We've got a rental firm asking for a machine tending arm: six axes, floor-mounted, lifting tools out of magazine racks and handing them into a turn-mill. They hire units out by the month, strangers run them hard, and then the arm is craned off to the next site. If someone drives one of the three big axes past its end at full speed, the repair has to be a small part changed on site, not a main structure. A damaged wrist must come off and go back on at the customer's with hand tools. Plan on 1,500 a year.

It has to carry 50 kg with 2,061 mm of reach, measured from the turning axis to the wrist centre. Loads overhang, so allow 216 N m about the wrist's roll and bend and 147 N m about the last axis. Tools bolt on to ISO 9409-1-80-6-M8. Racks can stand anywhere round it, so it must turn half a turn each way with no dead sector. The three big axes need at least 150°/s and the wrist axes 220°/s, and it should come back to a point within ±0.1 mm. Keep everything we deliver, apart from the cabinet, under 750 kg, and what bolts to the floor within 600 by 800 mm. Expect coolant mist and chips. The customer's gripper needs 5 bar air and 15 signal lines brought as far as the upper arm. The control cabinet is a separate job, with 400 V class drives in it.

We're machine builders with our own machine shop. Two limits: we can't grind gear teeth after hardening, and round seats over 100 mm have to be milled, not bored.

The designer's answer:

**What the load asks of the shoulder**

The shoulder sets the scale. I put its axis 145 mm ahead of the turning axis, make the lower arm 870 mm, and set the wrist centre 1,025 mm out and 210 mm up from the elbow. That is √(1,025² + 210²) = 1,046 mm, so the reach is 145 + 870 + 1,046 = 2,061 mm.

A 50 kg tool with a 216 N m moment hangs 216/490 = 0.44 m beyond the wrist centre. At full stretch it puts 490 × (1.916 + 0.44) = 1,155 N m on the shoulder. With the arm's own weight I estimate 2,980 N m there and 1,140 N m at the elbow.

Three layouts could carry this. A parallel link would let the elbow motor and its reducer sit at the shoulder, but they weigh 28.5 kg, so the link saves at most 28.5 × 9.81 × 0.87 = 243 N m, less its own weight. That doesn't pay for extra joints on a hire machine, so each motor drives its own joint. A forked lower arm would be stiffer than a one-sided one, but the elbow motor lies on the elbow axis and reaches 184 mm left of the middle plane. The left cheek would have to stand outside that. I keep one arm, on the right, and let the reducers' main bearings carry the joints.

The wrist motors could sit at the wrist. Three at 7.5 kg, 1.025 m out, add 226 N m and bring the elbow to about 1,366 of its 1,389 N m. Straight above the elbow's axis they add almost nothing while the forearm is level, so they go there and drive through three nested shafts.

**Motors and reducers**

Unground teeth mean play, so every axis ends in a bought cycloidal reducer that divides the play of the gears before it. The motors are bought 400 V servos with brakes and absolute encoders. Rated joint torques, with 0.8 efficiency on the big axes and 0.72 in the wrist:

- turn: 19.1 × 130.8 × 0.8 = 2,000 N m
- shoulder: 28.4 × 151 × 0.8 = 3,430 N m
- elbow: 11.5 × 151 × 0.8 = 1,390 N m
- roll, bend and twist: 343, 339 and 233 N m, against 216, 216 and 147

The shoulder and elbow run at 178°/s, which is 4,480 rpm at motors that stop at 4,500. There is no speed left there.

**Half a turn each way, with the cables inside**

A harness led round the outside at the head's 245 mm radius would have to pay out 2π × 245 = 1,540 mm over the whole range, where people and chips can reach it. I use a hollow reducer instead, with the motor beside the axis and an acetal guard tube of 61 mm bore up the middle. The wires hang in one free length of 722 mm, so half a turn twists them by 250° a metre. The harness ends in small modules that pass down the tube, so it can be renewed as a finished piece.

A fixed stop would use up part of the circle. The dog under the head therefore meets a lever that swings 20.5° to either side before it stops, and the axis gets its full half turn both ways.

**Parts that give way in a crash**

I estimate 3.5 kJ in the stretched, loaded arm at full speed. A plain rubber buffer, whose force rises steadily over 31 mm, would peak at 2 × 3,500/0.031 = 226 kN. A steel cup 38 mm wide with a 3 mm wall would fold at a steady 127 kN over the same 31 mm and take 3.9 kJ. Below that it must hold the drive: the shoulder's peak of 8,580 N m at 215 mm is 40 kN. While it folds, the drive and the weight push on with 40 + 2.98/0.215 = 54 kN. That would leave 73 kN × 31 mm = 2.3 kJ for the arm's 3.5, so the cup has to fold at 54 + 3,500/31 = 167 kN or more. I make it 40 mm wide with a 4 mm wall. Its section grows from 330 to 452 mm², so it should fold at 127 × 452/330 = 174 kN, which leaves 120 kN × 31 mm = 3.7 kJ for the arm. A longer fold has no room: the lower arm would strike the head first, and axis 1's dog would slip past its lever. Each end of axes 1 and 2 gets such a cup, with a polyurethane pad standing proud of it for slow run-ins. The elbow has a steel pin that bends, for the same reason, at 36 kN over 24 mm. That is too weak: the drive and the weight push on with 17.5 + 1.14/0.198 = 23 kN, and the loaded forearm brings 0.85 kJ, so the pin needs 23 + 850/24 = 59 kN. Landing 80 mm outside the casing, that force would press on the mouth of the pin's 50 by 60 mm seat with about 235 MPa, and the cast aluminium yields before that. Pin and seat have to be worked out together.

The cup's 174 kN lands on the lower arm's 60 by 50 mm dog, 35 mm from its root: about 203 MPa before any local peak. That calls for ductile iron in the lower arm, and I use it in the base and turning head too. Beyond the elbow each kilogram at the wrist costs 19 N m at the shoulder, so the elbow casing, forearm, wrist body and bend housing are A356, delivered heat-treated to T6. At 1,500 a year sand casting suits all seven. Cores make the hollows, and hubs, pads and dogs come in one piece. Both hubs of the lower arm are machined in one set-up, which keeps the two axes parallel. Large seats are circle-milled, and the pilots that centre a gear mesh get only 0.02 mm of play.

The forearm's thinnest section is 104 mm outside and 92 mm inside. The load and the wrist put about 520 N m on it, which gives 12 MPa. Stiffness and a castable 6 mm wall decide it, not strength.

**A wrist that slides off**

The forearm doesn't roll. The roll reducer sits at its front end, and the wrist body turns on that. The middle shaft drives a mitre pair and a spur train in one cheek of the wrist to the bend reducer. The inner shaft does the same in the other cheek, with a third mitre pair at the wrist centre for the last axis. Gears are 16MnCr5, hobbed or milled and case hardened; the nested shafts are 42CrMo4.

All three shafts end in sliding splines. Take out twelve M8 screws and the wrist comes forward as a unit with its reducer and two inner shafts, while the wheels and motors stay in the casing. The wheels grow from the rear one to the front one, so each motor draws out with its pinion past the wheels behind it.

**Air, signals and the floor**

The harness leaves the head, climbs the outside of the lower arm in clamps and branches to the four upper motors and to a seal-welded box on the elbow casing. The box has a gripper valve, which keeps its grip if air or power fails, and terminals for 23 cores and earth. Four cores work the valve, which leaves 19. One 8 mm hose brings the air, and the exhaust is piped out through a silencer.

The foot is 455 mm wide and held by eight M20 screws. A 490 by 705 mm steel plate under it puts the four floor anchors clear of the foot. Four pads on the head take eyebolts for the crane. Pulled crosswise, plain M12 ones are too weak: they must be swivel lifting points, any two able to bear the whole arm. Nor do the slings have a free way up: the cable tray juts 68 mm out over the right rear pad, and the shoulder motor 31 mm over the left front one, and the harness climbs to the lower arm above the right front one. Where the points go, how the slings pass and how the folded arm balances on them have to be worked out.

**Order of assembly**

Base, turn reducer, head and motor 1 go together first, then the shoulder drive and the lower arm. The upper arm is built on a bench with its motors. The wrist, built on another, slides in last, and the whole is bolted to the lower arm. The remaining brackets, the harness and the connector plate follow. On site the plate is anchored and the arm lowered on to it.

**Check against the brief**

- 50 kg: the motors hold it by calculation, at 0.87 of the shoulder's rated torque and 0.82 of the elbow's. The arm's weight in this is an estimate, and the reducers' ratings and the floor anchors are still to be confirmed.
- Reach 2,061 mm: met.
- Wrist moments: met by the motors, with 343, 339 and 233 N m rated; the bought reducers must be ordered for these loads and tested.
- Tool flange: met, six M8 on an 80 mm circle.
- Half a turn each way: met.
- Speed: the motors turn fast enough, with 178°/s at the slowest big axis for 150 and 250°/s at the slowest wrist axis for 220. Under load it isn't shown: lifting the stretched arm at 150°/s takes 2,980 × 2.62/0.8 = 9.8 kW from a 4.4 kW motor. Under full load the elbow, roll and bend motors pass their rated power too, so the short-time torque of all four at the asked speeds is to be confirmed.
- ±0.1 mm: to be tested. The bend train's four meshes and its spline can together add about 0.1 mm of play at the flange when the load reverses.
- Under 750 kg: met. I estimate 650 to 680 kg with the plate.
- Floor patch: met, 490 by 705 mm. The plugs overhang at the back.
- Air and signals: met, one 5 bar supply and 19 free lines.
- Small repair after an overrun: not met. The elbow's pin bends at 36 kN and needs 59, which its seat wouldn't bear. On axes 1 and 2 the cups aren't yet shown to take the energy: 3.7 kJ for 3.5 is 6% to spare on two estimates. The energy is to be worked out from the arm's masses, the cups are to be tested, and the dogs, axis 1's lever, the seats and the reducers' main bearings checked for their force. The folding force is only worked out so far.
- Craned from site to site: not met; the lifting points and the slings' way are to be worked out.
- Wrist change with hand tools: twelve screws; the time is to be tested.
- Mist and chips: not shown. The guard tube's upper mouth is open and the base's plates have no gaskets; both must be closed, then tested.
- Hard use on hire: the life of gears, bearings, reducers and harness is still to be worked out.
- 1,500 a year: the processes suit it; not costed.

Some weak spots remain. Axes 4 to 6 have no hard stops, so an overrun can tear the gripper's hoses; that stays open until the controller has safety-rated limits for them or the wrist gets stops. No cable crosses the wrist, so the gripper's hoses hang outside. A torn one would drop the tool, so each arm must be delivered with two pilot-operated check valves and adapters for G1/8 to G3/8 ports. They are to be screwed into the gripper's own cylinder before it carries anything, and each lets air back out only while the other hose has pressure. The wrist axes move one another, and the controller must correct for it. Straight, unground mitre teeth will be noisier than ground spiral ones. The elbow casing's neck is the soft place sideways, at an estimated 0.64 mm per kN.

The model below doesn't have these yet, and all hold up its release, as do the proof that the cups take the energy and the check of the parts that bear their force:

- a stronger elbow pin, with a seat that bears its force
- the crane's lifting points, with a free way for the slings
- the check valves for the gripper's cylinder
- a hood over the guard tube's mouth, and gaskets under the base's plates

design.py (build123d, millimetres) builds the pieces and their assembly, and ends with product, the parts list, where each made piece names the folder of its shop programs. Its other words: bodies: what moves as one, the first standing still; joins: how the copies of a body hold; joints: a tree, each at 0 in the pose drawn; stops: copies that meet at the end of a range; couples: gears, screws, belts and cables; followers: pushed along until they touch; order: each copy with the way it comes from, and how far; show: about six seconds of the product at work; stands: false if it is held, hung or bolted down; mounted: what a wall, door or bench holds; pushed: stays until it is moved on; carries: the load of its use; yearly: how many are made in a year; spec: the ratings, loads, sizes and flows of such a product; turn: leaves its place by turning; drives: what moves each axis; tools: tool points with their payload; harnesses: wires and cables with their ends, holds and runs, cut to length. Part 1 of 5:

FILE: design.py
"""Six-axis tool-handling arm: 50 kg payload, 2061 mm reach. It faces +y, with the lower arm on its right (+x)."""

import math
from bisect import bisect
from collections import defaultdict, namedtuple
from functools import cache
from itertools import accumulate

from build123d import *


# ---------------------------------------------------------------- axes
SHOULDER_Y, SHOULDER_Z = 145, 540
LOWER_ARM = 870
ELBOW_RISE = 210
FOREARM_REACH = 1025
FLANGE_REACH = 175
POSE = dict(turn=-2, shoulder=-10, elbow=-56, roll=90, bend=0, twist=0)
RANGE = dict(turn=(-180, 180), shoulder=(-90, 135), elbow=(-80, 206), roll=(-360, 360), bend=(-125, 125), twist=(-360, 360))
SPEED = dict(turn=180, shoulder=178, elbow=178, roll=250, bend=250, twist=360)
WRIST_MOMENTS = dict(roll=216, bend=216, twist=147)
OVERRUN = 2  # degrees from a software limit to its hard stop

# ---------------------------------------------------------------- fits and standards
LEAD_IN = 0.5
RAMP, RAMP_ANGLE = 1.2, 30
PLAY = 0.04  # off a pilot in its H7 bore
PILOT_PLAY = 0.02
HOSE_BORE = 6
GRIP = 0.01  # k5, on a ground journal under a bearing
SEAT_GRIP = 0.01  # M7, off a seat whose outer ring is pressed in; shoulders, circlips or a seal locate every ring
HUB_GRIP = 0.025  # of a keyed wheel on its shaft: friction alone bears three times the motor's peak, so that no reversal reaches the key
CUP_GRIP = 0.04  # R7, off the seat of a drawn cup
SEAL_GRIP = 0.3  # of a lip seal, on its shaft and in its bore
FLOAT = 0.5  # end play where a chain of lengths closes over bearings
CLEAN_UP = 2  # depth of a spot face in a cast skin
BACKLASH = 0.05  # of the module, off each wheel's teeth
PRESSURE_ANGLE = 20
DRAFT = 1.5
ZERO_PIN, GAUGE_PIN = 8, 6  # at an axis's zero one pin passes both its reamed holes (axes 1 to 3), or a two-pin gauge drops into them (wrist)
R18, R14, R38 = 9.7, 13.2, 16.7  # ISO 7 pipe threads 1/8, 1/4 and 3/8; the plugs' taper is left off
PITCH = {3: 0.5, 4: 0.7, 5: 0.8, 6: 1, 8: 1.25, 10: 1.5, 12: 1.75, 16: 2, 20: 2.5, R18: 0.907, R14: 1.337, R38: 1.337}
TAP_DRILL = {3: 2.5, 4: 3.3, 5: 4.2, 6: 5, 8: 6.8, 10: 8.5, 12: 10.2, 16: 14, 20: 17.5, R18: 8.8, R14: 11.8, R38: 15.25}
CLEAR = {3: 3.4, 4: 4.5, 5: 5.5, 6: 6.6, 8: 9, 10: 11, 12: 13.5, 16: 17.5, 20: 22}
COUNTERBORE = {5: 10, 6: 11, 8: 14, 10: 17.5, 12: 20, 16: 26, 20: 40}
CAP_HEAD = {3: (5.5, 2.5), 4: (7, 3), 5: (8.5, 4), 6: (10, 5), 8: (13, 6), 10: (16, 8), 12: (18, 10), 16: (24, 14), 20: (30, 17)}  # ISO 4762: head, key
BEARINGS = {6002: (15, 32, 9), 6005: (25, 47, 12), 6007: (35, 62, 14), 6804: (20, 32, 7), 6816: (80, 100, 10), 6906: (30, 47, 9), 6910: (50, 72, 12)}  # ISO 15
CIRCLIPS = {15: (14.3, 1, 20), 25: (23.9, 1.2, 31), 35: (33, 1.5, 42)}  # DIN 471: groove, thickness, outside
BORE_CLIP = (33.7, 1.2, 27)  # DIN 472 for a 32 bore: groove, thickness, inside
WASHER_6 = (6.4, 12, 1.6)  # ISO 7089
Key = namedtuple("Key", "w h length sunk")  # DIN 6885; the thin tubes take a smaller key of the low form
KEY_15, KEY_24, KEY_35, KEY_TUBE = Key(5, 5, 14, 3), Key(8, 7, 25, 4), Key(10, 8, 40, 5), Key(6, 4, 14, 2.5)
KEY_ROLL = KEY_TUBE._replace(length=22)
# Hubs that slide on have flank-centred involute splines, named by the shaft's diameter; reducers 4 and 6 are ordered with their inputs broached to match.
# The form is that of ISO 4156 with a gear hob's 25 degrees for 30 and its full depth
Spline = namedtuple("Spline", "d z0 z1")
SPLINE_MODULE, SPLINE_ANGLE, SPLINE_PLAY = 1, 25, 0.02  # play: off the hub's teeth
HOB_ROOM = 11  # the neck behind a spline


def pilot_d(bore):
    return bore - PILOT_PLAY


def polar(r, angle):
    return r * math.cos(math.radians(angle)), r * math.sin(math.radians(angle))


def ring(pcd, count, start=0):
    return [polar(pcd / 2, start + 360 * k / count) for k in range(count)]


def groups(r, angles, start):
    """Three like groups of places, one between each two cranks of a reducer."""
    return [polar(r, start + 120 * k + a) for k in range(3) for a in angles]


def both(spots):
    """Places with their mirror images across the first axis."""
    return [*spots, *((u, -v) for u, v in spots[::-1] if v)]


def corners(w, h, u=0, v=0):
    return [(u + i * w / 2, v + j * h / 2) for i, j in ((-1, -1), (1, -1), (1, 1), (-1, 1))]


def facing(way, x=0, y=0, z=0):
    """The plane through a point that looks along +X ... -Z."""
    normal = tuple(int(way[0] + "1") * (way[1] == axis) for axis in "XYZ")
    return Plane((x, y, z), x_dir=(0, 1, 0) if way[1] == "X" else (1, 0, 0), z_dir=normal)


# A pattern of like holes in a face. steps: (diameter, depth from the face), widest first. ramp: the step that an O-ring enters.
Holes = namedtuple("Holes", "kind plane spots steps through ramp", defaults=[None])
CENTRE = [(0, 0)]


def tapped(plane, spots, m, depth, through=False):
    return Holes("tap", plane, spots, [(m, depth)] + [(TAP_DRILL[m], depth + 2 * PITCH[m])] * (not through), through)


def drilled(plane, spots, m, depth, sink=0):
    return Holes("drill", plane, spots, [(COUNTERBORE.get(m), sink)] * bool(sink) + [(CLEAR[m], depth)], True)


def reamed(plane, spots, d, depth, through=False):
    return Holes("ream", plane, spots, [(d, depth)] + [(d - 0.2, depth + 1)] * (not through), through)


DowelSlot = namedtuple("DowelSlot", "plane w length depth")


def dowel_slot(plane, spots, d, depth):
    """Takes the second of two dowels. It points at the first, so that it sets the angle and leaves their distance free."""
    first, second = (plane.from_local_coords(spot) for spot in spots)
    return DowelSlot(Plane(second, x_dir=first - second, z_dir=plane.z_dir), d, d + 2, depth)


def gauge_hole(plane):
    """Reamed to its floor, square into a round face."""
    return Holes("jig ream", plane.offset(1), CENTRE, [(GAUGE_PIN, 9)], False)


def bored(plane, *steps, spots=CENTRE, lead_in=True, ramp=None):
    return Holes("bore" if lead_in and ramp != 0 else "recess", plane, spots, list(steps), True, ramp)


def passage(plane, spots, d, depth, through=True):
    return Holes("drill", plane, spots, [(d, depth)], through)


# A turned piece along z from start. outside, inside: (diameter, z at which that step ends).
Turned = namedtuple("Turned", "start outside inside", defaults=[()])
Teeth = namedtuple("Teeth", "module count z0 z1")
Keyway = namedtuple("Keyway", "key bore z0 z1")
Gear = namedtuple("Gear", "blank teeth keyway holes spline", defaults=[None, (), None])


def spline_teeth(spline):
    return Teeth(SPLINE_MODULE, spline.d // SPLINE_MODULE - 2, spline.z0, spline.z1)


def spline_bore(d):
    """Over the teeth of a splined hub."""
    return d - 3 * SPLINE_MODULE


def grooved(d, end, clips, tight=math.inf):
    """The steps of a plain shaft with a circlip groove beginning at each of clips; beyond tight it is a press seat."""
    groove, thick, _ = CIRCLIPS[d]
    return [step for z in clips for step in ((d + GRIP * (z > tight), z - 0.05), (groove, z + thick + 0.05))] + [(d + GRIP * (end > tight), end)]


# ---------------------------------------------------------------- bought motors: flange face at z = 0, shaft along +z
Frame = namedtuple("Frame", "square flange pilot pilot_h pcd screw shaft shaft_l key key_z draw_screw notch brake_l cap cap_l")
FRAME_180 = Frame(180, 18, 114.3, 3, 200, 12, 35, 55, KEY_35, 28, 8, 32, 48, 90, 34)
FRAME_130 = Frame(130, 12, 110, 4, 145, 8, 24, 40, KEY_24, 22, 6, 22, 36, 84, 30)
Motor = namedtuple("Motor", "name frame length watts rated peak amps kg socket")  # socket: diameter, height
TURN_MOTOR = Motor("Turn motor", FRAME_180, 226, 3000, 19.1, 47, 13.5, 21, (38, 16))
SHOULDER_MOTOR = Motor("Shoulder motor", FRAME_180, 232, 4400, 28.4, 71, 20, 23.5, (38, 16))
ELBOW_MOTOR = Motor("Elbow motor", FRAME_130._replace(cap_l=22), 188, 1800, 11.5, 28.7, 8.4, 11, (23, 16))
WRIST_MOTOR = Motor("Wrist motor", FRAME_130, 165, 850, 5.4, 14, 4, 7.5, (17, 14))
ENCODER_SOCKET = (17, 10)
MOTOR_FLUTES, MOTOR_FLUTE = 4, (6, 2)  # along each plain side of a frame: width, depth


class PLUG:  # MIL-DTL-5015 shell 24, angled, on motors 1 and 2; z = 0 at the socket's mouth, and the lead leaves along +y
    thread, pitch, nut, nut_h, body, elbow_z, outlet = 38, 1.411, 44, 10, 32, 27, 42


# ---------------------------------------------------------------- bought reducers: output face at z = 0, looking along +z
class RED1:
    name, pins, kg, crank_angle = "Turn reducer", 52, 56, 90
    body, flange, carrier, bore = (310, -100, -20), (356, -60, -36), (280, -106), 68
    case_spots, case_screw = ring(333, 16, 11.25), 12
    sun, crank, discs = 54, Teeth(2, 36, -16, -2), None
    out_spots = groups(122, (24, 48, 72, 96), crank_angle)
    tube_spots = ring(92, 4, 45)
    seals = [(275, 3, -7)]  # O-rings: bore, cord, z
    inlet = polar((body[0] + carrier[0]) / 4, -57)  # the grease goes in at the lowest point and leaves at the top of the motor's tower
    case_holes = [drilled(facing("+Z", z=flange[2]), case_spots, 12, 24), tapped(facing("-Z", *inlet, body[1]), CENTRE, R18, 18), passage(facing("-Y", *inlet, body[1] + 15), CENTRE, 6, 12)]
    carrier_holes = [drilled(facing("-Z", z=carrier[1]), [(u, -v) for u, v in out_spots], 12, 106, 14), tapped(facing("-Z", z=carrier[1]), tube_spots, 6, 14),
                     bored(facing("+Z"), (118, 20), (100, 30), (94, 33)), bored(facing("-Z", z=carrier[1]), (bore, 10), ramp=0)]


class RED2:
    name, pins, kg, crank_angle = "Shoulder reducer", 50, 44, 30
    body, flange, carrier, bore = (280, -98, -22), (330, -54, -36), (245, -100), 58
    case_spots, case_screw = ring(305, 16, 11.25), 12
    sun, crank, discs = 21, Teeth(1.5, 63, -18, -3), (153, -78, -44)
    out_screws = {16: groups(83, (49.5, 70.5), crank_angle), 10: groups(108, (38, 49, 60, 71, 82), crank_angle)}
    seals = [(270, 5.7, -66), (240, 3, -8)]
    case_holes = [drilled(facing("+Z", z=flange[2]), case_spots, 12, 18)]
    carrier_holes = [tapped(facing("+Z"), spots, m, 30) for m, spots in out_screws.items()]


class RED3:
    name, pins, kg, crank_angle = "Elbow reducer", 50, 17.5, 90
    body, flange, carrier, bore = (200, -76, -16), (250, -46, -28), (180, -78), 26
    case_spots, case_screw = ring(226, 16, 11.25), 10
    sun, crank, discs = 21, Teeth(1, 63, -15, -3), (104, -58, -32)
    out_screws = {12: groups(76, (34.5, 51.5, 68.5, 85.5), crank_angle), 10: groups(54, (48.5, 71.5), crank_angle)}
    seals = [(195, 3, -56), (175, 3, -7)]
    case_holes = [drilled(facing("+Z", z=flange[2]), case_spots, 10, 18)]
    carrier_holes = [tapped(facing("+Z"), spots, m, 20) for m, spots in out_screws.items()]


class RED4:
    name, ratio, kg, crank, discs = "Roll reducer", 41, 6.5, None, None
    body, flange, carrier, bore = (134, -56, -8), (170, -34, -16), (116, -58), 38
    case_spots, out_spots = ring(152, 12, 15), ring(94, 10, 18)
    spline = Spline(35, -58, -16)
    sleeve, cam = Turned(spline.z0, [(48, -44), (58, -28), (48, spline.z1)], [(spline_bore(spline.d), spline.z1)]), (58, -44, -28)
    seals = [(129, 3, -44)]
    case_holes = [tapped(facing("-Z", z=flange[1]), case_spots, 8, 18, True)]
    grease_way = (47, 72)  # radius, angle; the way between the discs is one plain hole here and in reducer 5
    carrier_holes = [drilled(facing("-Z", z=carrier[1]), out_spots, 8, 58, 11), bored(facing("+Z"), (47, 12)), bored(facing("-Z", z=carrier[1]), (48.1, 42.1)),
                     passage(facing("+Z"), [polar(*grease_way)], 6, 58)]


class RED5:
    name, ratio, kg, crank, discs = "Bend reducer", 53, 3.8, None, None
    body, flange, carrier, bore = (108, -52, -6), (134, -48, -38), (92, -48), 0
    case_spots, out_spots = ring(121, 12, 15), ring(70, 12, 15)[1:-1]
    seals, cam = [(103, 3, -29)], (36, -36, -20)
    case_holes = [drilled(facing("+Z", z=flange[2]), case_spots, 6, 10)]
    input_seat = bored(facing("-Z", z=carrier[1]), (26.1, 40.1))
    grease_way, spigot = (24, 180), (34, 7)  # the spigot centres the bend housing
    carrier_holes = [drilled(facing("-Z", z=carrier[1]), out_spots, 8, 48, 14), input_seat, passage(facing("+Z"), [polar(*grease_way)], 6, 48)]


class RED6(RED5):
    name, ratio, seals = "Twist reducer", 47, []  # its short pilot is sealed by a ring in the corner of its seat
    out_spots = [polar(37, 60 * k + a) for k in range(1, 6) for a in (-10, 10)]
    spline = Spline(14, -64, -8)
    sleeve = Turned(spline.z0, [(26, -36), (36, -20), (26, spline.z1)], [(spline_bore(spline.d), spline.z1)])
    carrier_holes = [tapped(facing("+Z"), out_spots, 6, 15), RED5.input_seat, tapped(facing("+Z"), CENTRE, R18, 8, True)]


CORNER_CORD, CORNER_SEAT = 2, 5.5  # an O-ring on the floor of a seat, which a pilot 4 long squeezes by a quarter

# ---------------------------------------------------------------- floor plate and base: z = 0 under the foot
class BUFFER:  # at both ends of axes 1 and 2; z = 0 on its seat
    # The pad stands proud of a steel cup and takes a slow run-in; the cup's rim bears the drive's peak torque, 40 kN.
    # In a crash the cup folds at 174 kN over 31 mm. Drive and weight push on with 54 kN, which leaves 3.7 kJ for the 3.5 kJ of the stretched, loaded arm and its rotor at full speed. Cup and pad are then renewed.
    d, wall, floor, cup_h = 40, 4, 4, 49
    pad_d, pad_h, stud, stud_l = 30, 48, 10, 20
    h = floor + pad_h
    cup = Turned(0, [(d, cup_h)], [(CLEAR[stud], floor), (d - 2 * wall, cup_h)])


class LEVER:  # swings aside, so that axis 1 makes a full half turn each way before it stops
    length, w, t, eye, z, swing = 154, 32, 38, 48, 221, 20.5
    pivot_y, pivot_d, bore, pad_r, blend = -352, 32, 32.2, 112, 12
    eye_hole = bored(facing("+Z", z=t), (bore, t))


def lever_seat(side):
    """The seat of the left (-1) or right (1) pad, square to the lever where that meets it."""
    seat = facing("-X" if side > 0 else "+X", side * (LEVER.w / 2 + BUFFER.h), LEVER.pad_r, LEVER.z + LEVER.t / 2)
    return Plane(Pos(Y=LEVER.pivot_y) * Rot(Z=-side * LEVER.swing) * seat.location)


class BASE:
    foot, foot_t, foot_r, datum_y = 455, 28, 22, 225
    top, drum_r, wall, rim_z, blend = 216, 186, 14, 182, 10
    box_w, box_back, box_r = 246, -385, 12
    reducer_z = top - RED1.flange[1]
    foot_spots = corners(400, 304) + corners(304, 400)
    window, window_z = (196, 160), 110
    plate_spots = corners(218, 182) + ring(182, 2, 90) + ring(218, 2)
    hatch_x, hatch_y, hatch_z, hatch, hatch_window = -127, -305, 80, (124, 134), (92, 102)  # battery hatch
    hatch_spots = corners(108, 118)
    rib_y, rib_z, rib = -212, 104, (116, 24)  # carries the harness clamp
    hose_z, hose_way = 160, 30  # the grease hose's way through the drum's wall
    # Each lug wraps its buffer and stops the lever once the cup is flat, with its tip still in the dog's way. Corners: behind the seat, along the lever, radius.
    lug = [(-28, -62, 10), (28, -54, 12), (44, -24, 12), (44, 34, 12), (2, 34, 14), (2, -26, 10), (-28, -26, 10)]
    lug_h, lug_blend, lug_seat = 44, 8, (39, 6)
    corbel, lug_beam = (162, 156), (-268, 84, 42)  # under each lug: outer x, z of its foot; under the roof from lug to lug: y, width, depth
    cover_d, cover_t, cover_sunk, cover_spots = 382, 2, 8, ring(366, 6)
    pivot_sunk, pivot_boss = 36, (58, 66)  # the boss is inside
    dowel, dowel_spots, dowel_depth = (12, 30), ring(424, 2), 16
    slot = dowel_slot(facing("-Z"), dowel_spots, dowel[0], dowel_depth)
    zero_spot = (-45, -212)
    holes = dict(
        foot=drilled(facing("+Z", z=foot_t), foot_spots, 20, foot_t, CLEAN_UP),
        seat=bored(facing("+Z", z=top), (RED1.body[0], top - rim_z)),
        case=tapped(facing("+Z", z=top), RED1.case_spots, 12, 24),
        dowels=reamed(facing("-Z"), dowel_spots[:1], dowel[0], dowel_depth),
        zero=reamed(facing("+Z", z=top), [zero_spot], ZERO_PIN, 16),
        pivot_seat=bored(facing("+Z", 0, LEVER.pivot_y, top), (46, CLEAN_UP), (LEVER.pivot_d, pivot_sunk)),
        pivot=tapped(facing("+Z", 0, LEVER.pivot_y, top - pivot_sunk), CENTRE, 12, 20),
        clamp=tapped(facing("-Z", y=rib_y, z=rib_z), [(-42, 0), (42, 0)], 6, 14),
        plate=tapped(facing("-Y", y=box_back, z=window_z), plate_spots, 5, 11),
        hatch=tapped(facing("-X", hatch_x, hatch_y, hatch_z), hatch_spots, 4, 10),
        recess=bored(facing("-Z"), (cover_d + 2, cover_sunk), lead_in=False),
        cover=tapped(facing("-Z", z=cover_sunk), cover_spots, 5, 12),
        left_pad=tapped(lever_seat(-1).offset(-lug[2][0]).reverse(), CENTRE, BUFFER.stud, lug[2][0], True),
        right_pad=tapped(lever_seat(1).offset(-lug[2][0]).reverse(), CENTRE, BUFFER.stud, lug[2][0], True))


class FLOOR:
    t, corner_r = 39, 12  # ground flat from 40
    outline = [(-245, -390), (245, -390), (245, 263), (193, 315), (-193, 315), (-245, 263)]
    holes = [tapped(facing("+Z", z=t), BASE.foot_spots, 20, t, True), drilled(facing("+Z", z=t), corners(340, 550), 20, t),
             reamed(facing("+Z", z=t), BASE.dowel_spots, BASE.dowel[0], t, True)]


GREASE_ELBOW = (BASE.reducer_z + RED1.body[1] - BASE.hose_z, 18)  # height of its outlet, reach
STOP_PIVOT = Turned(-BASE.pivot_sunk, [(LEVER.pivot_d - PLAY, 44), (40, 48)], [(CLEAR[12], 48)])
STOP_WASHER = Turned(-CLEAN_UP, [(44, LEVER.z - BASE.top)], [(LEVER.pivot_d + 0.2, LEVER.z - BASE.top)])

# ---------------------------------------------------------------- drive of axis 1
TURN_PINION, TURN_WHEEL = Teeth(2.5, 22, 137, 157), Teeth(2.5, 83, 19, 37)
CENTRE_GEAR = Gear(Turned(-30, [(80 + GRIP, -20), (86, -17), (112, -1), (100, 19), (212.5, 37), (86, 41), (80 + GRIP, 51)], [(72, 51)]), [Teeth(2, RED1.sun, -17, -1), TURN_WHEEL])
GUARD_TUBE = Turned(-6, [(112, 0), (68 - PLAY, 20), (64.8, 22.7), (68 - PLAY, 163), (64.8, 165.7), (68 - PLAY, 172)], [(61, 172)])
GUARD_FLARE = 2  # at both mouths; the tube is acetal, so that the wires glide in it
GUARD_SEALS = [(64.8, 2, 21.35), (64.8, 2, 164.35)]
LIMITER = (6.4, 10, -GUARD_TUBE.start)  # a steel sleeve takes each screw's preload off the acetal
GUARD_HOLES = [passage(facing("-Z", z=GUARD_TUBE.start), RED1.tube_spots, *LIMITER[1:])]


def motor_gear(frame, start, hub, shank, teeth, bearing=None):
    """A pinion on a hub that is keyed to the motor's shaft and drawn against its end, with a journal for a bearing beyond the teeth; z from the motor's flange."""
    tip, floor, relief = teeth.module * (teeth.count + 2), frame.shaft_l, frame.shaft_l - 5
    outside = [(hub, min(floor + 10, teeth.z0) if shank < hub else teeth.z0), *[(shank, teeth.z0)] * (shank < hub), (tip, teeth.z1)]
    inside = [(frame.shaft, relief), (frame.shaft + 9, floor), (CLEAR[frame.draw_screw], teeth.z1)]
    if bearing:
        outside.append((bearing[0], teeth.z1 + bearing[2] + 1))
        inside.append((COUNTERBORE[frame.draw_screw], outside[-1][1]))
    return Gear(Turned(start, outside, inside), [teeth], Keyway(frame.key, frame.shaft, start, relief))


NEEDLE = (25, 32, 12)  # DIN 618 HK 2512; it takes the tooth force off the motor's shaft
TURN_INPUT = motor_gear(FRAME_180, 5, 62, 46, TURN_PINION, NEEDLE)
SHOULDER_INPUT = motor_gear(FRAME_180, 5, 50, 27, Teeth(1.5, RED2.sun, 143, 161))
ELBOW_INPUT = motor_gear(FRAME_130, 5, 42, 18, Teeth(1, RED3.sun, 117, 132))
TURN_SEAL, SHOULDER_SEAL, ELBOW_SEAL = (62, 85, 12), (50, 72, 12.5), (42, 60, 12.5)  # lip seals: shaft, bore, width; of FKM, for their 10 to 13 m/s
TRUNNION_SEAL = (52, 72, 8)
SEAL_DEPTH = 20
WEEP_D, WEEP_DEPTH = 4, 5  # leads what passes a seal out before it reaches the motor


class ADAPTER2:  # z = 0 under the motor, spigot along +z
    frame, t, square, d, spigot, seal = FRAME_180, 25, 184, 230, (100, 6), SHOULDER_SEAL
    spots = [(0, -76), (0, 76)]


class ADAPTER3:
    frame, t, square, d, spigot, seal = FRAME_130, 26, 134, 168, (80, 6), ELBOW_SEAL
    spots = [polar(65, 65), polar(65, 245)]


# ---------------------------------------------------------------- lower arm: origin on axis 2, z along the arm
class ARM:
    hub_r, hub_x, dish_r, web_x = 170, (107, 218), 128, 165
    top_r, top_x, scoop_r = 128, (123, 187), 92
    face2_x, face3_x, seat3_x, edge_r, wall = 128, 138, 152, 14, 8
    relief2_x, relief3_x = hub_x[0] + CLEAN_UP, top_x[0] + CLEAN_UP  # where the reducers' cases run past
    # z, inner x, outer x, half depth
    rows = [(0, 112, 200, 160), (100, 110, 238, 146), (200, 110, 246, 121), (260, 114, 246, 110), (310, 128, 248, 105), (400, 155, 263, 103), (480, 178, 275, 102),
            (560, 182, 277, 102), (660, 181, 277, 104), (705, 174, 276, 108), (760, 151, 270, 114), (800, 131, 236, 118), (840, 128, 196, 120), (870, 128, 178, 120)]
    fullness, room_z = 6, (150, 735)
    dog_r, dog, dog_x = 215, (60, 50), 46
    zero2_r, zero3_r, zero_boss = 200, 140, (154, 36, 696, 742)  # the boss on the inner side: x, width, z0, z1
    dog_pad = (150, 138)  # diameter and x of the thick wall behind the dog
    gate_pad, gate_x = (36, 48), 148  # under the hub
    hub_pad = (36, 165)  # round pads on the elbow hub, behind, above and ahead: diameter, x
    rear_pad, stop_pads = (125, 245, 135, 190, 245), (184, 274, 116, 658, 712)  # x0, x1, depth, z0, z1
    pad_w, window_d, clamp_span = 136, 56, 84
    # cable plates: pad face x, pad z0 and z1, plate z0 and z1, z of the core window, of the plate's screws and of the clamp
    Mount = namedtuple("Mount", "x pad plate window screws clamp")
    mounts = [Mount(250, (168, 286), (123, 290), 232, 270, 186), Mount(281, (432, 622), (425, 635), 530, 604, 451)]
    holes = dict(
        relief2=bored(facing("-X", hub_x[0]), (RED2.body[0] + 8, CLEAN_UP), lead_in=False),
        relief3=bored(facing("-X", top_x[0], 0, LOWER_ARM), (RED3.body[0] + 8, CLEAN_UP), lead_in=False),
        seat2=bored(facing("-X", relief2_x), (RED2.carrier[0], face2_x - relief2_x), (40, face2_x - relief2_x + 10), ramp=0),
        seat3=bored(facing("-X", relief3_x, 0, LOWER_ARM), (RED3.carrier[0], face3_x - relief3_x), (32, face3_x - relief3_x + 8), ramp=0),
        zero2=reamed(facing("-X", dog_x, 0, zero2_r), CENTRE, ZERO_PIN, 14),
        zero3=reamed(facing("-X", zero_boss[0], 0, LOWER_ARM - zero3_r), CENTRE, ZERO_PIN, 14),
        large2=drilled(facing("+X", web_x), RED2.out_screws[16], 16, web_x - face2_x, 3),
        small2=drilled(facing("+X", web_x), RED2.out_screws[10], 10, web_x - face2_x, 3),
        large3=drilled(facing("+X", top_x[1], 0, LOWER_ARM), RED3.out_screws[12], 12, top_x[1] - face3_x, top_x[1] - seat3_x),
        small3=drilled(facing("+X", top_x[1], 0, LOWER_ARM), RED3.out_screws[10], 10, top_x[1] - face3_x, top_x[1] - seat3_x),
        drain2=tapped(facing("+X", web_x), CENTRE, R38, web_x - face2_x - 10, True),
        drain3=tapped(facing("+X", top_x[1], 0, LOWER_ARM), CENTRE, R38, top_x[1] - face3_x - 8, True),
        spare_low=tapped(facing("-Y", 222, -rear_pad[2], 215), CENTRE, 6, 10),
        spare=tapped(facing("-Y", 230, -stop_pads[2], 687), [(-30, 0), (30, 0)], 6, 10))
    for k, mount in enumerate(mounts):
        holes[f"plate{k}"] = tapped(facing("+X", mount.x), [(-52, mount.screws), (52, mount.screws)], 6, 11)
        holes[f"clamp{k}"] = tapped(facing("+X", mount.x), [(-clamp_span / 2, mount.clamp), (clamp_span / 2, mount.clamp)], 6, 10)


# ---------------------------------------------------------------- turning head: in the base's frame
class STRAP:  # two stand up beside motor 1; its leads and those of motor 2 are tied to them
    w, length, t, spots, pad = 20, 150, 6, [(0, 12), (0, 42)], (22, 54, 8)


def shoulder_seat(side):
    """The seat of axis 2's rear (-1) or front (1) pad, square to the dog where that meets it."""
    seat = facing("-Y" if side > 0 else "+Y", 76, side * (ARM.dog[0] / 2 + BUFFER.h), ARM.dog_r)
    return Plane(Pos(0, SHOULDER_Y, SHOULDER_Z) * Rot(X=-RANGE["shoulder"][side > 0] - side * OVERRUN) * seat.location)


def behind_pad(side, out, depth):
    """(y, z) of a place that lies outward from a pad's middle and behind its seat."""
    return tuple(shoulder_seat(side).from_local_coords((0, side * out, -depth)))[1:]


class HEAD:
    disc_r, disc_z, flat_x, notch = 245, (262, 290), 236, (104, 166)
    drum_r, deck_z, chamber_r, chamber_z = 140, 340, 110, 317
    motor_angle, motor_z, tower, tower_r, tower_wall, tower_roof = 210, 451, 182, 30, 15, 34
    motor_xy = polar(TURN_PINION.module * (TURN_PINION.count + TURN_WHEEL.count) / 2, motor_angle)
    pinion_room = (68, 292)  # diameter, floor
    tower_side = Plane(Pos(*motor_xy) * Rot(Z=motor_angle) * facing("+X", tower / 2).location)
    outlet_z = motor_z - SEAL_DEPTH - 6  # the grease leaves just under the lip seal, so that it fills the tower and wets the lip
    hub_r, hub_x, seat_r, wall_x, rib = 170, (-10, 74), 116, 24, 24
    motor2_x = hub_x[0] - ADAPTER2.t
    # Behind the rear (-1) and the front (1) buffer a post runs down to the deck, with a web to the hub
    posts = {-1: [(-26, 0), (24, 0), (24, 16), (10, 122), (-36, 122)], 1: [(-30, 0), (26, 0), (26, 52), (-30, 96)]}
    rear_web, buttress_x = [(-90, 0), (-10, 0), (-10, 122), (-160, 122)], (55, 100)
    # The column under the hub is solid, for axis 1 bends and twists it; it is blended into the deck, and into the hub at its throat in front
    column_y, foot_blend, throat_blend = 48, 10, 20
    column = [(column_y, 280), (222, 280), behind_pad(1, 26, 20), behind_pad(1, 26, 0), behind_pad(1, -80, 0), (20, 440), (column_y, 390, throat_blend)]
    column_foot = [column[0], (200, 280), (200, deck_z + foot_blend + 2), (column_y, deck_z + foot_blend + 2)]
    ledge = [(0, 470), (0, 524), (-34, 524, 4), (-34, 490, 4)]  # across the back of the hub
    ear, ear_x = (28, 214), (14, 36)  # width, radius
    dog_y, dog_d, dog_z = 210, 54, 224
    lift_y, lift_z, lift_pad = 106, 286, (60, 36)  # four pads for lifting points or fork pockets; plain eyebolts are too weak crosswise, and the points' places and the slings' way are still to be worked out
    lift_spots = [(-lift_y - 16, 0), (16 - lift_y, 0), (lift_y - 16, 0), (lift_y + 16, 0)]
    boss_d, boss_z = 26, 308
    tray_spots, post_spots = [(120, -180), (200, -80)], [(10, -158), (10, -192)]
    holes = dict(
        seat1=bored(facing("-Z", z=disc_z[0]), (RED1.carrier[0], BASE.reducer_z - disc_z[0]), ramp=0),
        bearing=bored(facing("-Z", z=chamber_z), (100, 10 + FLOAT), (94, 12), (68, deck_z - chamber_z), ramp=2),
        carrier=tapped(facing("-Z", z=BASE.reducer_z), [(u, -v) for u, v in RED1.out_spots], 12, 22),
        pilot=bored(facing("+Z", *motor_xy, motor_z), (FRAME_180.pilot, 5), (TURN_SEAL[1], SEAL_DEPTH), (70, tower_roof)),
        motor1=tapped(facing("+Z", *motor_xy, motor_z), ring(FRAME_180.pcd, 4, motor_angle + 45), 12, 21),
        needle=bored(facing("+Z", *motor_xy, pinion_room[1]), (NEEDLE[1] - CUP_GRIP, NEEDLE[2]), lead_in=False),
        drain1=tapped(facing("+Z", z=deck_z), [polar(82, 128)], R38, deck_z - chamber_z, True),
        outlet1=tapped(tower_side, [(0, outlet_z)], R38, 11),
        outlet_way=passage(tower_side, [(0, outlet_z)], 8, tower / 2 - 34),
        weep=passage(tower_side, [(-18, motor_z - WEEP_DEPTH)], WEEP_D, tower / 2 - 50, False),
        brackets=Holes("tap", facing("+Z", z=boss_z), tray_spots + post_spots, [(8, 16), (TAP_DRILL[8], boss_z - disc_z[0])], True),
        strap=tapped(Plane(Pos(*motor_xy) * Rot(Z=motor_angle + 90) * facing("+X", tower / 2 + STRAP.pad[2], -48, 380).location), STRAP.spots, 5, 12),
        side=tapped(Plane(Pos(*motor_xy) * Rot(Z=motor_angle) * facing("+X", tower / 2 + STRAP.pad[2], 30, 380).location), STRAP.spots, 5, 12),
        rear_pad=tapped(shoulder_seat(-1), CENTRE, BUFFER.stud, 20),
        front_pad=tapped(shoulder_seat(1), CENTRE, BUFFER.stud, 20),
        left_lift=tapped(facing("-X", -flat_x, 0, lift_z), lift_spots, 12, 22),
        right_lift=tapped(facing("+X", flat_x, 0, lift_z), lift_spots, 12, 22),
        zero1=reamed(facing("-Z", *BASE.zero_spot, disc_z[0]), CENTRE, ZERO_PIN, disc_z[1] - disc_z[0], True),
        zero2=reamed(facing("+X", ear_x[1], SHOULDER_Y, SHOULDER_Z + ARM.zero2_r), CENTRE, ZERO_PIN, ear_x[1] - ear_x[0], True),
        seat2=bored(facing("+X", hub_x[1], SHOULDER_Y, SHOULDER_Z), (RED2.body[0], hub_x[1] - wall_x), (ADAPTER2.spigot[0], hub_x[1] - hub_x[0]), ramp=0),
        case=tapped(facing("+X", hub_x[1], SHOULDER_Y, SHOULDER_Z), RED2.case_spots, 12, 26),
        motor2=tapped(facing("-X", hub_x[0], SHOULDER_Y, SHOULDER_Z), ring(FRAME_180.pcd, 4, 45), 12, 25),
        adapter=tapped(facing("-X", hub_x[0], SHOULDER_Y, SHOULDER_Z), ADAPTER2.spots, 6, 15),
        inlet2=tapped(facing("-X", hub_x[0] + 2, SHOULDER_Y, SHOULDER_Z), [(0, -128)], R38, wall_x - hub_x[0] - 2, True))


# ---------------------------------------------------------------- wrist drive: y along the forearm from axis 3
SPUR_MODULE, SPUR_SMALL, SPUR_LARGE = 2, 33, 49
SPUR_CENTRES = SPUR_MODULE * (SPUR_SMALL + SPUR_LARGE) // 2
SPUR_TIP = SPUR_MODULE * (SPUR_LARGE + 2)
CROSS_Y = -2 * SPUR_CENTRES  # the cross shafts, behind the wrist centre
ROLL_FACE_Y = -224  # reducer 4's output face, behind the wrist centre
WRIST_MOTOR_ANGLES = dict(roll=0, bend=127, twist=-127)


class PLATE:  # z = 0 under the motors, +z toward the gears
    y, t, corner_r = 84, 30, 20
    outline = both([(150, 69), (20, 69), (20, 134), (-118, 134)])
    motors = [polar(SPUR_CENTRES, a) for a in WRIST_MOTOR_ANGLES.values()]
    screws = both([(139, 30), (50, 58), (-19, 123), (-80, 123), (-107, 35)])
    dowels = [(-108, 98), (114, -59)]
    slot = dowel_slot(facing("+Z", z=t), dowels, 6, 10)
    holes = dict(
        pilots=bored(facing("-Z"), (FRAME_130.pilot, CORNER_SEAT), (82, t), spots=motors),
        motors=tapped(facing("-Z"), [(u + a, v + b) for u, v in motors for a, b in ring(FRAME_130.pcd, 4, 45)], 8, 15),
        screws=drilled(facing("-Z"), screws, 8, t, 17),
        dowels=reamed(facing("+Z", z=t), dowels[:1], 6, 12),
        bearing=bored(facing("+Z", z=t), (32, 7 + FLOAT), (28, 8.5)))


# The wheels grow from the rear one to the front one, so that each motor is drawn out with its pinion past the wheels behind it.
WHEEL_TEETH = dict(twist=Teeth(SPUR_MODULE, 46, 115, 131), bend=Teeth(SPUR_MODULE, 51, 136, 152), roll=Teeth(SPUR_MODULE, 56, 167.5, 185.5))
WHEEL_RIMS = {joint: (t.module * (t.count + 2), t.z1) for joint, t in WHEEL_TEETH.items()}
PINIONS = {joint: motor_gear(FRAME_130, 6, 42, 42, Teeth(SPUR_MODULE, SPUR_SMALL + SPUR_LARGE - WHEEL_TEETH[joint].count, z0, z1))
           for joint, z0, z1 in (("twist", 31, 49), ("bend", 51, 69), ("roll", 83, 102))}
# The twist and bend wheels run on journals of their own, between the motor plate and the roll wheel, and stay there when the wrist draws its two shafts out of their splines.
WHEELS = dict(twist=Gear(Turned(107, [(20 + GRIP, 114), (23, 115), WHEEL_RIMS["twist"], (23, 132), (20 + GRIP, 139)], [(spline_bore(15), 139)]),
                         [WHEEL_TEETH["twist"]], spline=Spline(15, 107, 139)),
              bend=Gear(Turned(132, [(46, 136), WHEEL_RIMS["bend"], (34, 159), (30 + GRIP, 168)], [(32, 139), (28, 141), (spline_bore(25), 168)]),
                        [WHEEL_TEETH["bend"]], spline=Spline(25, 141, 168)),
              roll=Gear(Turned(159, [(62, 167.5), WHEEL_RIMS["roll"], (56, 196.5)], [(47, 168), (43, 169.5), (35 - HUB_GRIP, 196.5)]), [WHEEL_TEETH["roll"]], Keyway(KEY_ROLL, 35, 169.5, 196.5)))
# Each mitre gear is pressed on with the bearing behind it, against a circlip, so that this bearing alone sets its mounting distance; the splined ends float.
# The three splines meet their hubs one after another as the wrist goes on: roll, twist, bend.
Shaft = namedtuple("Shaft", "d bore start end clips key key_z spline tight", defaults=[math.inf])
SHAFTS = dict(twist=Shaft(15, 0, 110, 848, (820, 845), KEY_15, 837, Spline(15, 113, 138), 821),
              bend=Shaft(25, 17, 145, 819, (787.8,), KEY_TUBE, 810, Spline(25, 148, 167), 789),
              roll=Shaft(35, 27, 170, 780, (196.5, 212, 729 + FLOAT), KEY_ROLL, 183.5, Spline(RED4.spline.d, 745, 777)))


# ---------------------------------------------------------------- elbow casing: origin on axis 3, y along the forearm
class CASING:
    hub_r, hub_x, back_r, back_x, wall_x = 126, (46, 92), 100, 30, 56
    motor_x = back_x - ADAPTER3.t
    rear_y, front_y, floor_y, rim, edge_r = PLATE.y + PLATE.t, 214, 198, 20, 12
    boss_d, boss_y, wheel_room = 82, 222, 126
    nose_y, nose_r, nose_wall, pilot = 330, (100, 92), 10, (130, 28)
    nose_spots = ring(160, 12, 15)
    # The neck is a cored box: a thick cheek from the hub to the nose, and a keel that leans out from it to the gear room's underside
    web, web_x = [(0, 0), (84, -88), (306, 128, 20), (306, 200), (rear_y + 4, 200), (rear_y + 4, 124, 19), (0, 124)], (38, 88)
    keel_side, keel_end = [(rear_y + 4, -50), (front_y - 14, 30), (front_y - 14, 150), (rear_y + 4, 150)], [(56, -81), (56, 150), (-80, 150), (-80, 86)]  # (y, z); (x, z)
    hollow_side, hollow_end = [(130, -22), (186, 36), (176, 136), (132, 136)], [(62, -40), (62, 136), (22, 136), (22, 76), (-54, 76), (41, -40)]
    keel_blend, core_window = 22, (34, -2, 52)  # the window: diameter, x, z
    stop_angle, stop_d, stop_x = 90 - sum(RANGE["elbow"]) / 2, 46, 116
    stop_boss, stop_seat = 86, (50, 60)  # the boss runs into the gear room's wall
    stop_yz = polar(round((ARM.stop_pads[2] + stop_d / 2) / math.cos(math.radians(stop_angle + RANGE["elbow"][0] - OVERRUN))), stop_angle)
    mark_pad, mark_angle = (46, 152, 56), 274  # the pad for the zero pin
    eye_boss, eye_angle = (34, 32), 156  # for the eyebolt by which the upper arm is lifted on
    bracket_x, bracket_r, bracket_lift = 104, 320, 33
    box_z, box_x, box_y, box_pitch, box_pad = 350, 48, 154, (100, 54), (20, 72)
    box_spots = corners(*box_pitch, box_x, box_y)
    left_x, left_y = -120, 160
    holes = dict(
        seat3=bored(facing("+X", hub_x[1]), (RED3.body[0], hub_x[1] - wall_x), (ADAPTER3.spigot[0], hub_x[1] - back_x), ramp=0),
        zero=reamed(facing("+X", hub_x[1] - 2, 0, -ARM.zero3_r), CENTRE, ZERO_PIN, mark_pad[0], True),
        eye=tapped(Plane(Rot(X=eye_angle) * facing("+Y", hub_x[1] - 2 - eye_boss[0] / 2, hub_r + eye_boss[1]).location), CENTRE, 12, 24),
        case=tapped(facing("+X", hub_x[1]), RED3.case_spots, 10, 25),
        motor=tapped(facing("-X", back_x), ring(FRAME_130.pcd, 4, 45), 8, 19),
        adapter=tapped(facing("-X", back_x), [(u, -v) for u, v in ADAPTER3.spots], 6, 14),
        inlet3=tapped(facing("-X", back_x), [(0, 82)], R18, wall_x - back_x, True),
        plate=tapped(facing("-Y", 0, rear_y, ELBOW_RISE), PLATE.screws, 8, 20),
        dowels=reamed(facing("-Y", 0, rear_y, ELBOW_RISE), [(u, -v) for u, v in PLATE.dowels], 6, 10),
        bearing=bored(facing("-Y", 0, floor_y, ELBOW_RISE), (62, 14), (52, boss_y - floor_y)),
        by_pass=passage(facing("-Y", 0, floor_y, ELBOW_RISE), ring(104, 3), 11, front_y - floor_y),
        nose=bored(facing("+Y", 0, nose_y, ELBOW_RISE), pilot),
        forearm=tapped(facing("+Y", 0, nose_y, ELBOW_RISE), nose_spots, 8, 20),
        stop_seat=bored(facing("+X", stop_x, *stop_yz), stop_seat),
        stop=tapped(facing("+X", stop_x - stop_seat[1], *stop_yz), CENTRE, 8, 17),
        bracket=tapped(Plane(Rot(X=stop_angle) * facing("+X", bracket_x, bracket_r, bracket_lift).location), [(-17, 0), (17, 0)], 8, 14),
        box=tapped(facing("+Z", z=box_z), box_spots, 6, 13),
        left=tapped(facing("-X", left_x, left_y, ELBOW_RISE), [(-17, 0), (17, 0)], 8, 14),
        inlet4=tapped(facing("-X", left_x, left_y, ELBOW_RISE), [(0, -42)], R18, 22, True))


# The pin's waist bears the drive's peak torque, 17.5 kN. In a crash it bends at 36 kN over 24 mm, which is too weak: 59 kN are needed, and pin and seat are still to be worked out together. It is then renewed
ELBOW_STOP = Turned(-CASING.stop_seat[1], [(CASING.stop_seat[0] - PLAY, 1), (35, 64), (30, 96), (34, 100)], [(CLEAR[8], 45), (COUNTERBORE[8], 100)])
STOP_BLEND = 6  # the cone from its foot to its waist
STOP_SLEEVE = Turned(64, [(CASING.stop_d, 96)], [(30, 96)])


class FOREARM:  # along z from the casing's nose
    length = FOREARM_REACH + ROLL_FACE_Y + RED4.flange[1] - CASING.nose_y
    spigot, rear_r, rear_t, front_r, front_t, bearing_z = 6, 92, 17, 86, 34, 385
    spigot_d = CASING.pilot[0] - 0.14
    land = 7  # straight, behind each flange, for the tool that faces the screws' seats
    outside = [(72, rear_t + land), (66, 70), (56, 190), (52, 320), (56, 360), (68, length - front_t - land)]  # radius, z
    inside = [(57, 17), (60, 70), (50, 190), (46, 320), (52, 377)]
    pad_d, pad_r, pad_z = 30, 66, (145, 365)  # on top; the front one has the grease port between gear room and reducer 4
    holes = dict(
        rear=drilled(facing("+Z", z=rear_t), CASING.nose_spots, 8, rear_t),
        front=drilled(facing("+Z", z=length), RED4.case_spots, 8, front_t),
        seat=bored(facing("+Z", z=length), (RED4.body[0], 26), (112, length - bearing_z - 14), (62, length - bearing_z), (52, length - inside[-1][1]), ramp=0),
        by_pass=passage(facing("+Z", z=bearing_z + 14), ring(80, 3, 30), 9, bearing_z + 14 - inside[-1][1]),
        port=tapped(facing("-Y", 0, -pad_r, pad_z[1]), CENTRE, R38, 20, True),
        gauge=gauge_hole(facing("-Y", 0, -front_r, length - front_t / 2)))


# ---------------------------------------------------------------- wrist: origin where axes 4, 5 and 6 meet
class RETAINER:  # clamped between reducer 4 and the wrist body, it keeps the bend tube's bearing in its seat
    seat, bore, t = 82, 42, 2


class FORK:
    front_r, root_r, barrel_r = 80, 58, 50
    inner_x, outer_x, floor_x, seat_x, rim, edge_r = 71, 110, 86, 84, 11, 8
    boss_x, boss_r, trunnion_r, chamber_r, chamber_x = 56, 72, 40, 38, 42
    neck = [(64, ROLL_FACE_Y - 5), (64, -200), (44, CROSS_Y)]  # radius, y
    face5_x, idler_y, idler_boss, trunnion_d = 36, -SPUR_CENTRES, (26, 60), 54
    cover_spots = both([polar(front_r - rim / 2, 27), polar(front_r - rim / 2, 82), (-82, 64), (CROSS_Y - 7, 52), (CROSS_Y - 46.5, 24)])
    small_spots, large_spots = ring(64, 4, 45), ring(81, 4, 45)
    port_y, port_boss = -214, (24, 56)
    holes = dict(
        pilot=bored(facing("-Y", y=neck[0][1]), (RED4.carrier[0], 5), (RETAINER.seat, 5 + RETAINER.t)),
        carrier=tapped(facing("-Y", y=ROLL_FACE_Y), RED4.out_spots, 8, 20),
        grease_way=passage(facing("-Y", y=ROLL_FACE_Y), [polar(RED4.grease_way[0], -RED4.grease_way[1])], 6, port_y - ROLL_FACE_Y, False),
        drain4=tapped(Plane(Rot(Y=RED4.grease_way[1]) * facing("+X", neck[0][0] + LEAD_IN, port_y).location), CENTRE, R18, 16),
        inlet5=tapped(facing("+Z", 0, CROSS_Y, port_boss[1]), CENTRE, R18, port_boss[1] - chamber_r + 1, True),
        gauge4=gauge_hole(facing("+Z", 0, port_y, neck[0][0])),
        gauge5=gauge_hole(facing("+Z", -boss_x - 5, 0, trunnion_r)),
        seat5=bored(facing("+X", floor_x), (RED5.flange[0] + 1, floor_x - face5_x + RED5.flange[2]), (RED5.body[0], floor_x - boss_x), lead_in=False, ramp=1),
        case=tapped(facing("+X", face5_x - RED5.flange[2]), RED5.case_spots, 6, 12),
        bend_seat=bored(facing("+X", floor_x, CROSS_Y), (93, floor_x - seat_x), (70, floor_x - chamber_x), lead_in=False),
        bend_screws=tapped(facing("+X", seat_x, CROSS_Y), large_spots, 5, 12),
        twist_seat=bored(facing("-X", -floor_x, CROSS_Y), (78, floor_x - seat_x), (50, floor_x - chamber_x)),
        twist_screws=tapped(facing("-X", -seat_x, CROSS_Y), small_spots, 5, 12),
        centre_seat=bored(facing("-X", -floor_x), (78, floor_x - seat_x), (trunnion_d, floor_x - boss_x), ramp=1),
        centre_screws=tapped(facing("-X", -seat_x), small_spots, 5, 12))
    for way, side in (("+X", 1), ("-X", -1)):
        holes["cover" + way] = tapped(facing(way, side * outer_x), cover_spots, 5, 12)
        holes["pin" + way] = bored(facing(way, side * floor_x, idler_y), (24, floor_x - seat_x), (14, floor_x - seat_x + 4))
        holes["pin screw" + way] = tapped(facing(way, side * (seat_x - 4), idler_y), CENTRE, 6, 11)


class COVER:
    rim_t, t, panel_inset, recess_inset, recess = 6, 11, 12, 16, 6
    holes = [drilled(facing("+Z", z=rim_t), FORK.cover_spots, 5, rim_t), tapped(facing("+Z", z=t), [(48, 0)], R18, t - recess, True)]


class BEND:  # the bend housing
    hub_r, hub_x, chamber_r, chamber_x = 50, (-53, 40), 33, 10
    seat_depth = BEARINGS[6910][2] + TRUNNION_SEAL[2]
    face6_y, port_y = 160, 100
    front_y = face6_y + RED6.flange[1]
    barrel = [(38, 0), (39, 57), (53, 75), (67, 88), (67, front_y)]  # radius, y
    holes = dict(
        recess=bored(facing("+X", hub_x[1]), (RED5.carrier[0] + 1, hub_x[1] - FORK.face5_x)),
        pilot=bored(facing("+X", FORK.face5_x), (RED5.spigot[0], FORK.face5_x - chamber_x)),  # bored in line with the bearing's seat
        carrier=tapped(facing("+X", FORK.face5_x), RED5.out_spots, 8, 18),
        grease_way=passage(facing("+X", FORK.face5_x), [polar(*RED5.grease_way)], 6, FORK.face5_x - chamber_x),
        inlet6=tapped(facing("+Z", 0, port_y, barrel[-1][0] + LEAD_IN), CENTRE, R18, 24, True),
        gauge5=gauge_hole(facing("+Z", -25, 0, hub_r)),
        gauge6=gauge_hole(facing("+X", barrel[-1][0], port_y)),  # its partner is the flange's pin hole
        bearing=bored(facing("-X", hub_x[0]), (72 - SEAT_GRIP, seat_depth)),
        seat6=bored(facing("+Y", y=front_y), (RED6.body[0], CORNER_SEAT), (90, front_y - FORK.seat_x), (50, front_y - 10)),
        case=tapped(facing("+Y", y=front_y), RED6.case_spots, 6, 12),
        cartridge=tapped(facing("+Y", y=FORK.seat_x), FORK.small_spots, 5, 12))


# Mitre gears and their cartridges: z from the cones' apex toward the gear's back.
Mitre = namedtuple("Mitre", "module count face front back")
TWIST_MITRE, BEND_MITRE = Mitre(2.5, 18, 10, 16, 31), Mitre(2.5, 26, 11, 31, 42)
CARTRIDGE_END, SHAFT_END, SHAFT_CLIPS, SHAFT_KEY, SHIM_T = 90, 112, (90, 108), 99.5, 0.5
KEYED_SHANK = Shaft(15, 0, 0, SHAFT_END, SHAFT_CLIPS, KEY_15, SHAFT_KEY, None, 0)
DRAW_THREAD = tapped(facing("+Z", z=SHAFT_END), CENTRE, 6, 12)  # in each keyed shank: a stud and nut draw the cheek gear on by it, so that no bearing carries the press fit's force
SPLINED_SHANK = Shaft(15, 0, 0, 118, SHAFT_CLIPS[:1], None, None, Spline(RED6.spline.d, 104, 116), 0)  # its bearings pass over the spline, and reducer 6 slides on to it
BEND_PINION_END = CROSS_Y - ROLL_FACE_Y
CHEEK_Z = (96, 108)

CHEEK_GEAR = Gear(Turned(91, [(28, CHEEK_Z[0]), (70, CHEEK_Z[1])], [(15 + GRIP - HUB_GRIP, CHEEK_Z[1])]), [Teeth(SPUR_MODULE, SPUR_SMALL, *CHEEK_Z)], Keyway(KEY_15, 15, 91, CHEEK_Z[1]))
IDLER = Gear(Turned(92, [(42, CHEEK_Z[0]), (SPUR_TIP, CHEEK_Z[1])], [(32 - SEAT_GRIP, 94.7), (BORE_CLIP[0], CHEEK_Z[0]), (32 - SEAT_GRIP, 105), (27, CHEEK_Z[1])]),
             [Teeth(SPUR_MODULE, SPUR_LARGE, *CHEEK_Z)], holes=[drilled(facing("+Z", z=CHEEK_Z[1]), ring(65, 8), 16, CHEEK_Z[1] - CHEEK_Z[0])])
IDLER_PIN = Turned(FORK.seat_x - 3.5, [(14 - PLAY, FORK.seat_x), (20, CHEEK_Z[0]), (15 + GRIP, 104.8)], [(CLEAR[6], 104.8)])
Cartridge = namedtuple("Cartridge", "d flange mitre spots")
TWIST_CARTRIDGE, BEND_CARTRIDGE = Cartridge(50, 76, TWIST_MITRE, FORK.small_spots), Cartridge(70, 92, BEND_MITRE, FORK.large_spots)
# The cartridge on axis 5 is its second journal as well: hard and ground. Journal, seal track and seat rise in steps, so that each passes the bores before its own untouched.
# It slides (h6) in the fork and in the bearing, which floats while reducer 5 locates; two of its screws, put in the flange's threads, jack it out for a change of shim or seal.
TRUNNION = TWIST_CARTRIDGE._replace(d=FORK.trunnion_d)
TRUNNION_STEPS = [(pilot_d(BEARINGS[6910][0]), 45), (TRUNNION_SEAL[0], 54), (pilot_d(TRUNNION.d), FORK.seat_x + SHIM_T)]  # diameter, z of its end
TRUNNION_RAMP, TRUNNION_RING, RING_GROOVE = 1.8, (50.8, 2, 78), 2.7  # length of the cone up to each step; O-ring: bore, cord, z; its groove's width
JACK_HOLES = tapped(facing("+Z", z=CARTRIDGE_END), ring(65, 2, 90), 5, CARTRIDGE_END - FORK.seat_x - SHIM_T, True)


class FLANGE:  # ISO 9409-1-80-6-M8; z = 0 on reducer 6
    t = FLANGE_REACH - BEND.face6_y
    blank = Turned(-4, [(100, t)], [(RED6.carrier[0], 0), (40, t - 7), (50, t)])
    holes = [drilled(facing("+Z", z=t), RED6.out_spots, 6, t, 7), tapped(facing("+Z", z=t), ring(80, 6, 30), 8, t, True), reamed(facing("+Z", z=t), [(40, 0)], 8, 9)]


# ---------------------------------------------------------------- sheet metal
# Blank: corners (x, y, radius), holes (x, y, d), slots (x, y, w, h). Flange: a leg folded 90 degrees up (way 1) or down from the edge at a place, beyond a heading.
Blank = namedtuple("Blank", "outline holes slots", defaults=[(), ()])
Flange = namedtuple("Flange", "at heading width leg way", defaults=[1])
Sheet = namedtuple("Sheet", "t base flanges r", defaults=[(), 0])  # r: the bends' inside radius, if it is more than one thickness


def rounded_box(w, h, r, u=0, v=0):
    return [(x, y, r) for x, y in corners(w, h, u, v)]


def leg(length, width, r=6):
    return [(0, -width / 2, 0), (length, -width / 2, r), (length, width / 2, r), (0, width / 2, 0)]


def holes_for(m, spots):
    return [(u, v, CLEAR[m]) for u, v in spots]


class SADDLE:  # over a rubber liner; the cable runs along y, r above z = 0
    r, t, w, span, length, liner_l = 28, 1.5, 40, ARM.clamp_span, 104, 60
    trunk_bore, bore, slit = 34, 28, 0.5  # the liners squeeze the wires themselves, 36 across up to the fork and 30 beyond


CLINCH = {4: (5.4, 7.9, 2), 6: (8.7, 11, 4)}  # self-clinching nuts: hole, body, height; their knurls are left off


def clamp_holes(u, v, angle):
    return [(u + a, v + b, CLINCH[6][0]) for a, b in ring(SADDLE.span, 2, angle)]


class PANEL:  # on the connector box, seen from behind
    # lever-locked heavy-duty sockets, sizes 16B and 6B: place, length, screw spacing, height of the hood, modules; the user socket is MIL-DTL-5015 shell 24
    Socket = namedtuple("Socket", "at length screws hood modules")
    power, signal = Socket((66, 0), 113, (32, 103), 76, 4), Socket((-6, -37), 80, (32, 70), 48, 2)
    module, module_z = (34, 14.6), (-16, 26)  # the harness ends in these crimped modules, which clip into the sockets from behind
    user_at, air_at, earth_at, grease_at, gland_at = (-68, 22), (4, 30), (-68, -62), (60, 68.5), (-66, -28)
    blank_at, blank, blank_spots = (-74, 74), 42, corners(32, 32)  # over the place for a fieldbus socket
    blank_threads = tapped(facing("+Z", *blank_at, 3), blank_spots, 3, 3, True)


USER_FLANGE, USER_SCREWS, USER_D = 44.5, 34.9, 38
USER_SPOTS = corners(USER_SCREWS, USER_SCREWS)
CONNECTOR_PLATE = Sheet(3, Blank(rounded_box(234, 202, 6),
                                 holes_for(5, BASE.plate_spots) + [(*PANEL.user_at, 37), (*PANEL.air_at, 17), (*PANEL.grease_at, 17), (*PANEL.gland_at, 20.5), (*PANEL.earth_at, CLINCH[6][0])]
                                 + [(u, v, CLINCH[4][0]) for s in (PANEL.power, PANEL.signal) for u, v in corners(*s.screws, *s.at)]
                                 + [(u, v, CLINCH[4][0]) for u, v in corners(USER_SCREWS, USER_SCREWS, *PANEL.user_at)],
                                 [(*s.at, 35, s.length - 28) for s in (PANEL.power, PANEL.signal)] + [(PANEL.blank_at[0], PANEL.blank_at[1] - 4, 18, 16)]))
BLANKING_PLATE = Sheet(3, Blank(rounded_box(PANEL.blank, PANEL.blank, 3), holes_for(3, PANEL.blank_spots)))


class BOARD:  # feeds the encoders' memory
    size, t, at, stand = (76, 50), 1.6, (0, 20), 8
    spots = corners(66, 40)


class BATTERY:
    size, at, strap_span, wall = (52, 30, 16), (0, -30), 72, 2


BATTERY_PLATE = Sheet(2, Blank(rounded_box(*BASE.hatch, 8), holes_for(4, BASE.hatch_spots) + [(u + BOARD.at[0], v + BOARD.at[1], 4.2) for u, v in BOARD.spots]
                               + [(u, BATTERY.at[1], CLEAR[4]) for u, _ in ring(BATTERY.strap_span, 2)]))
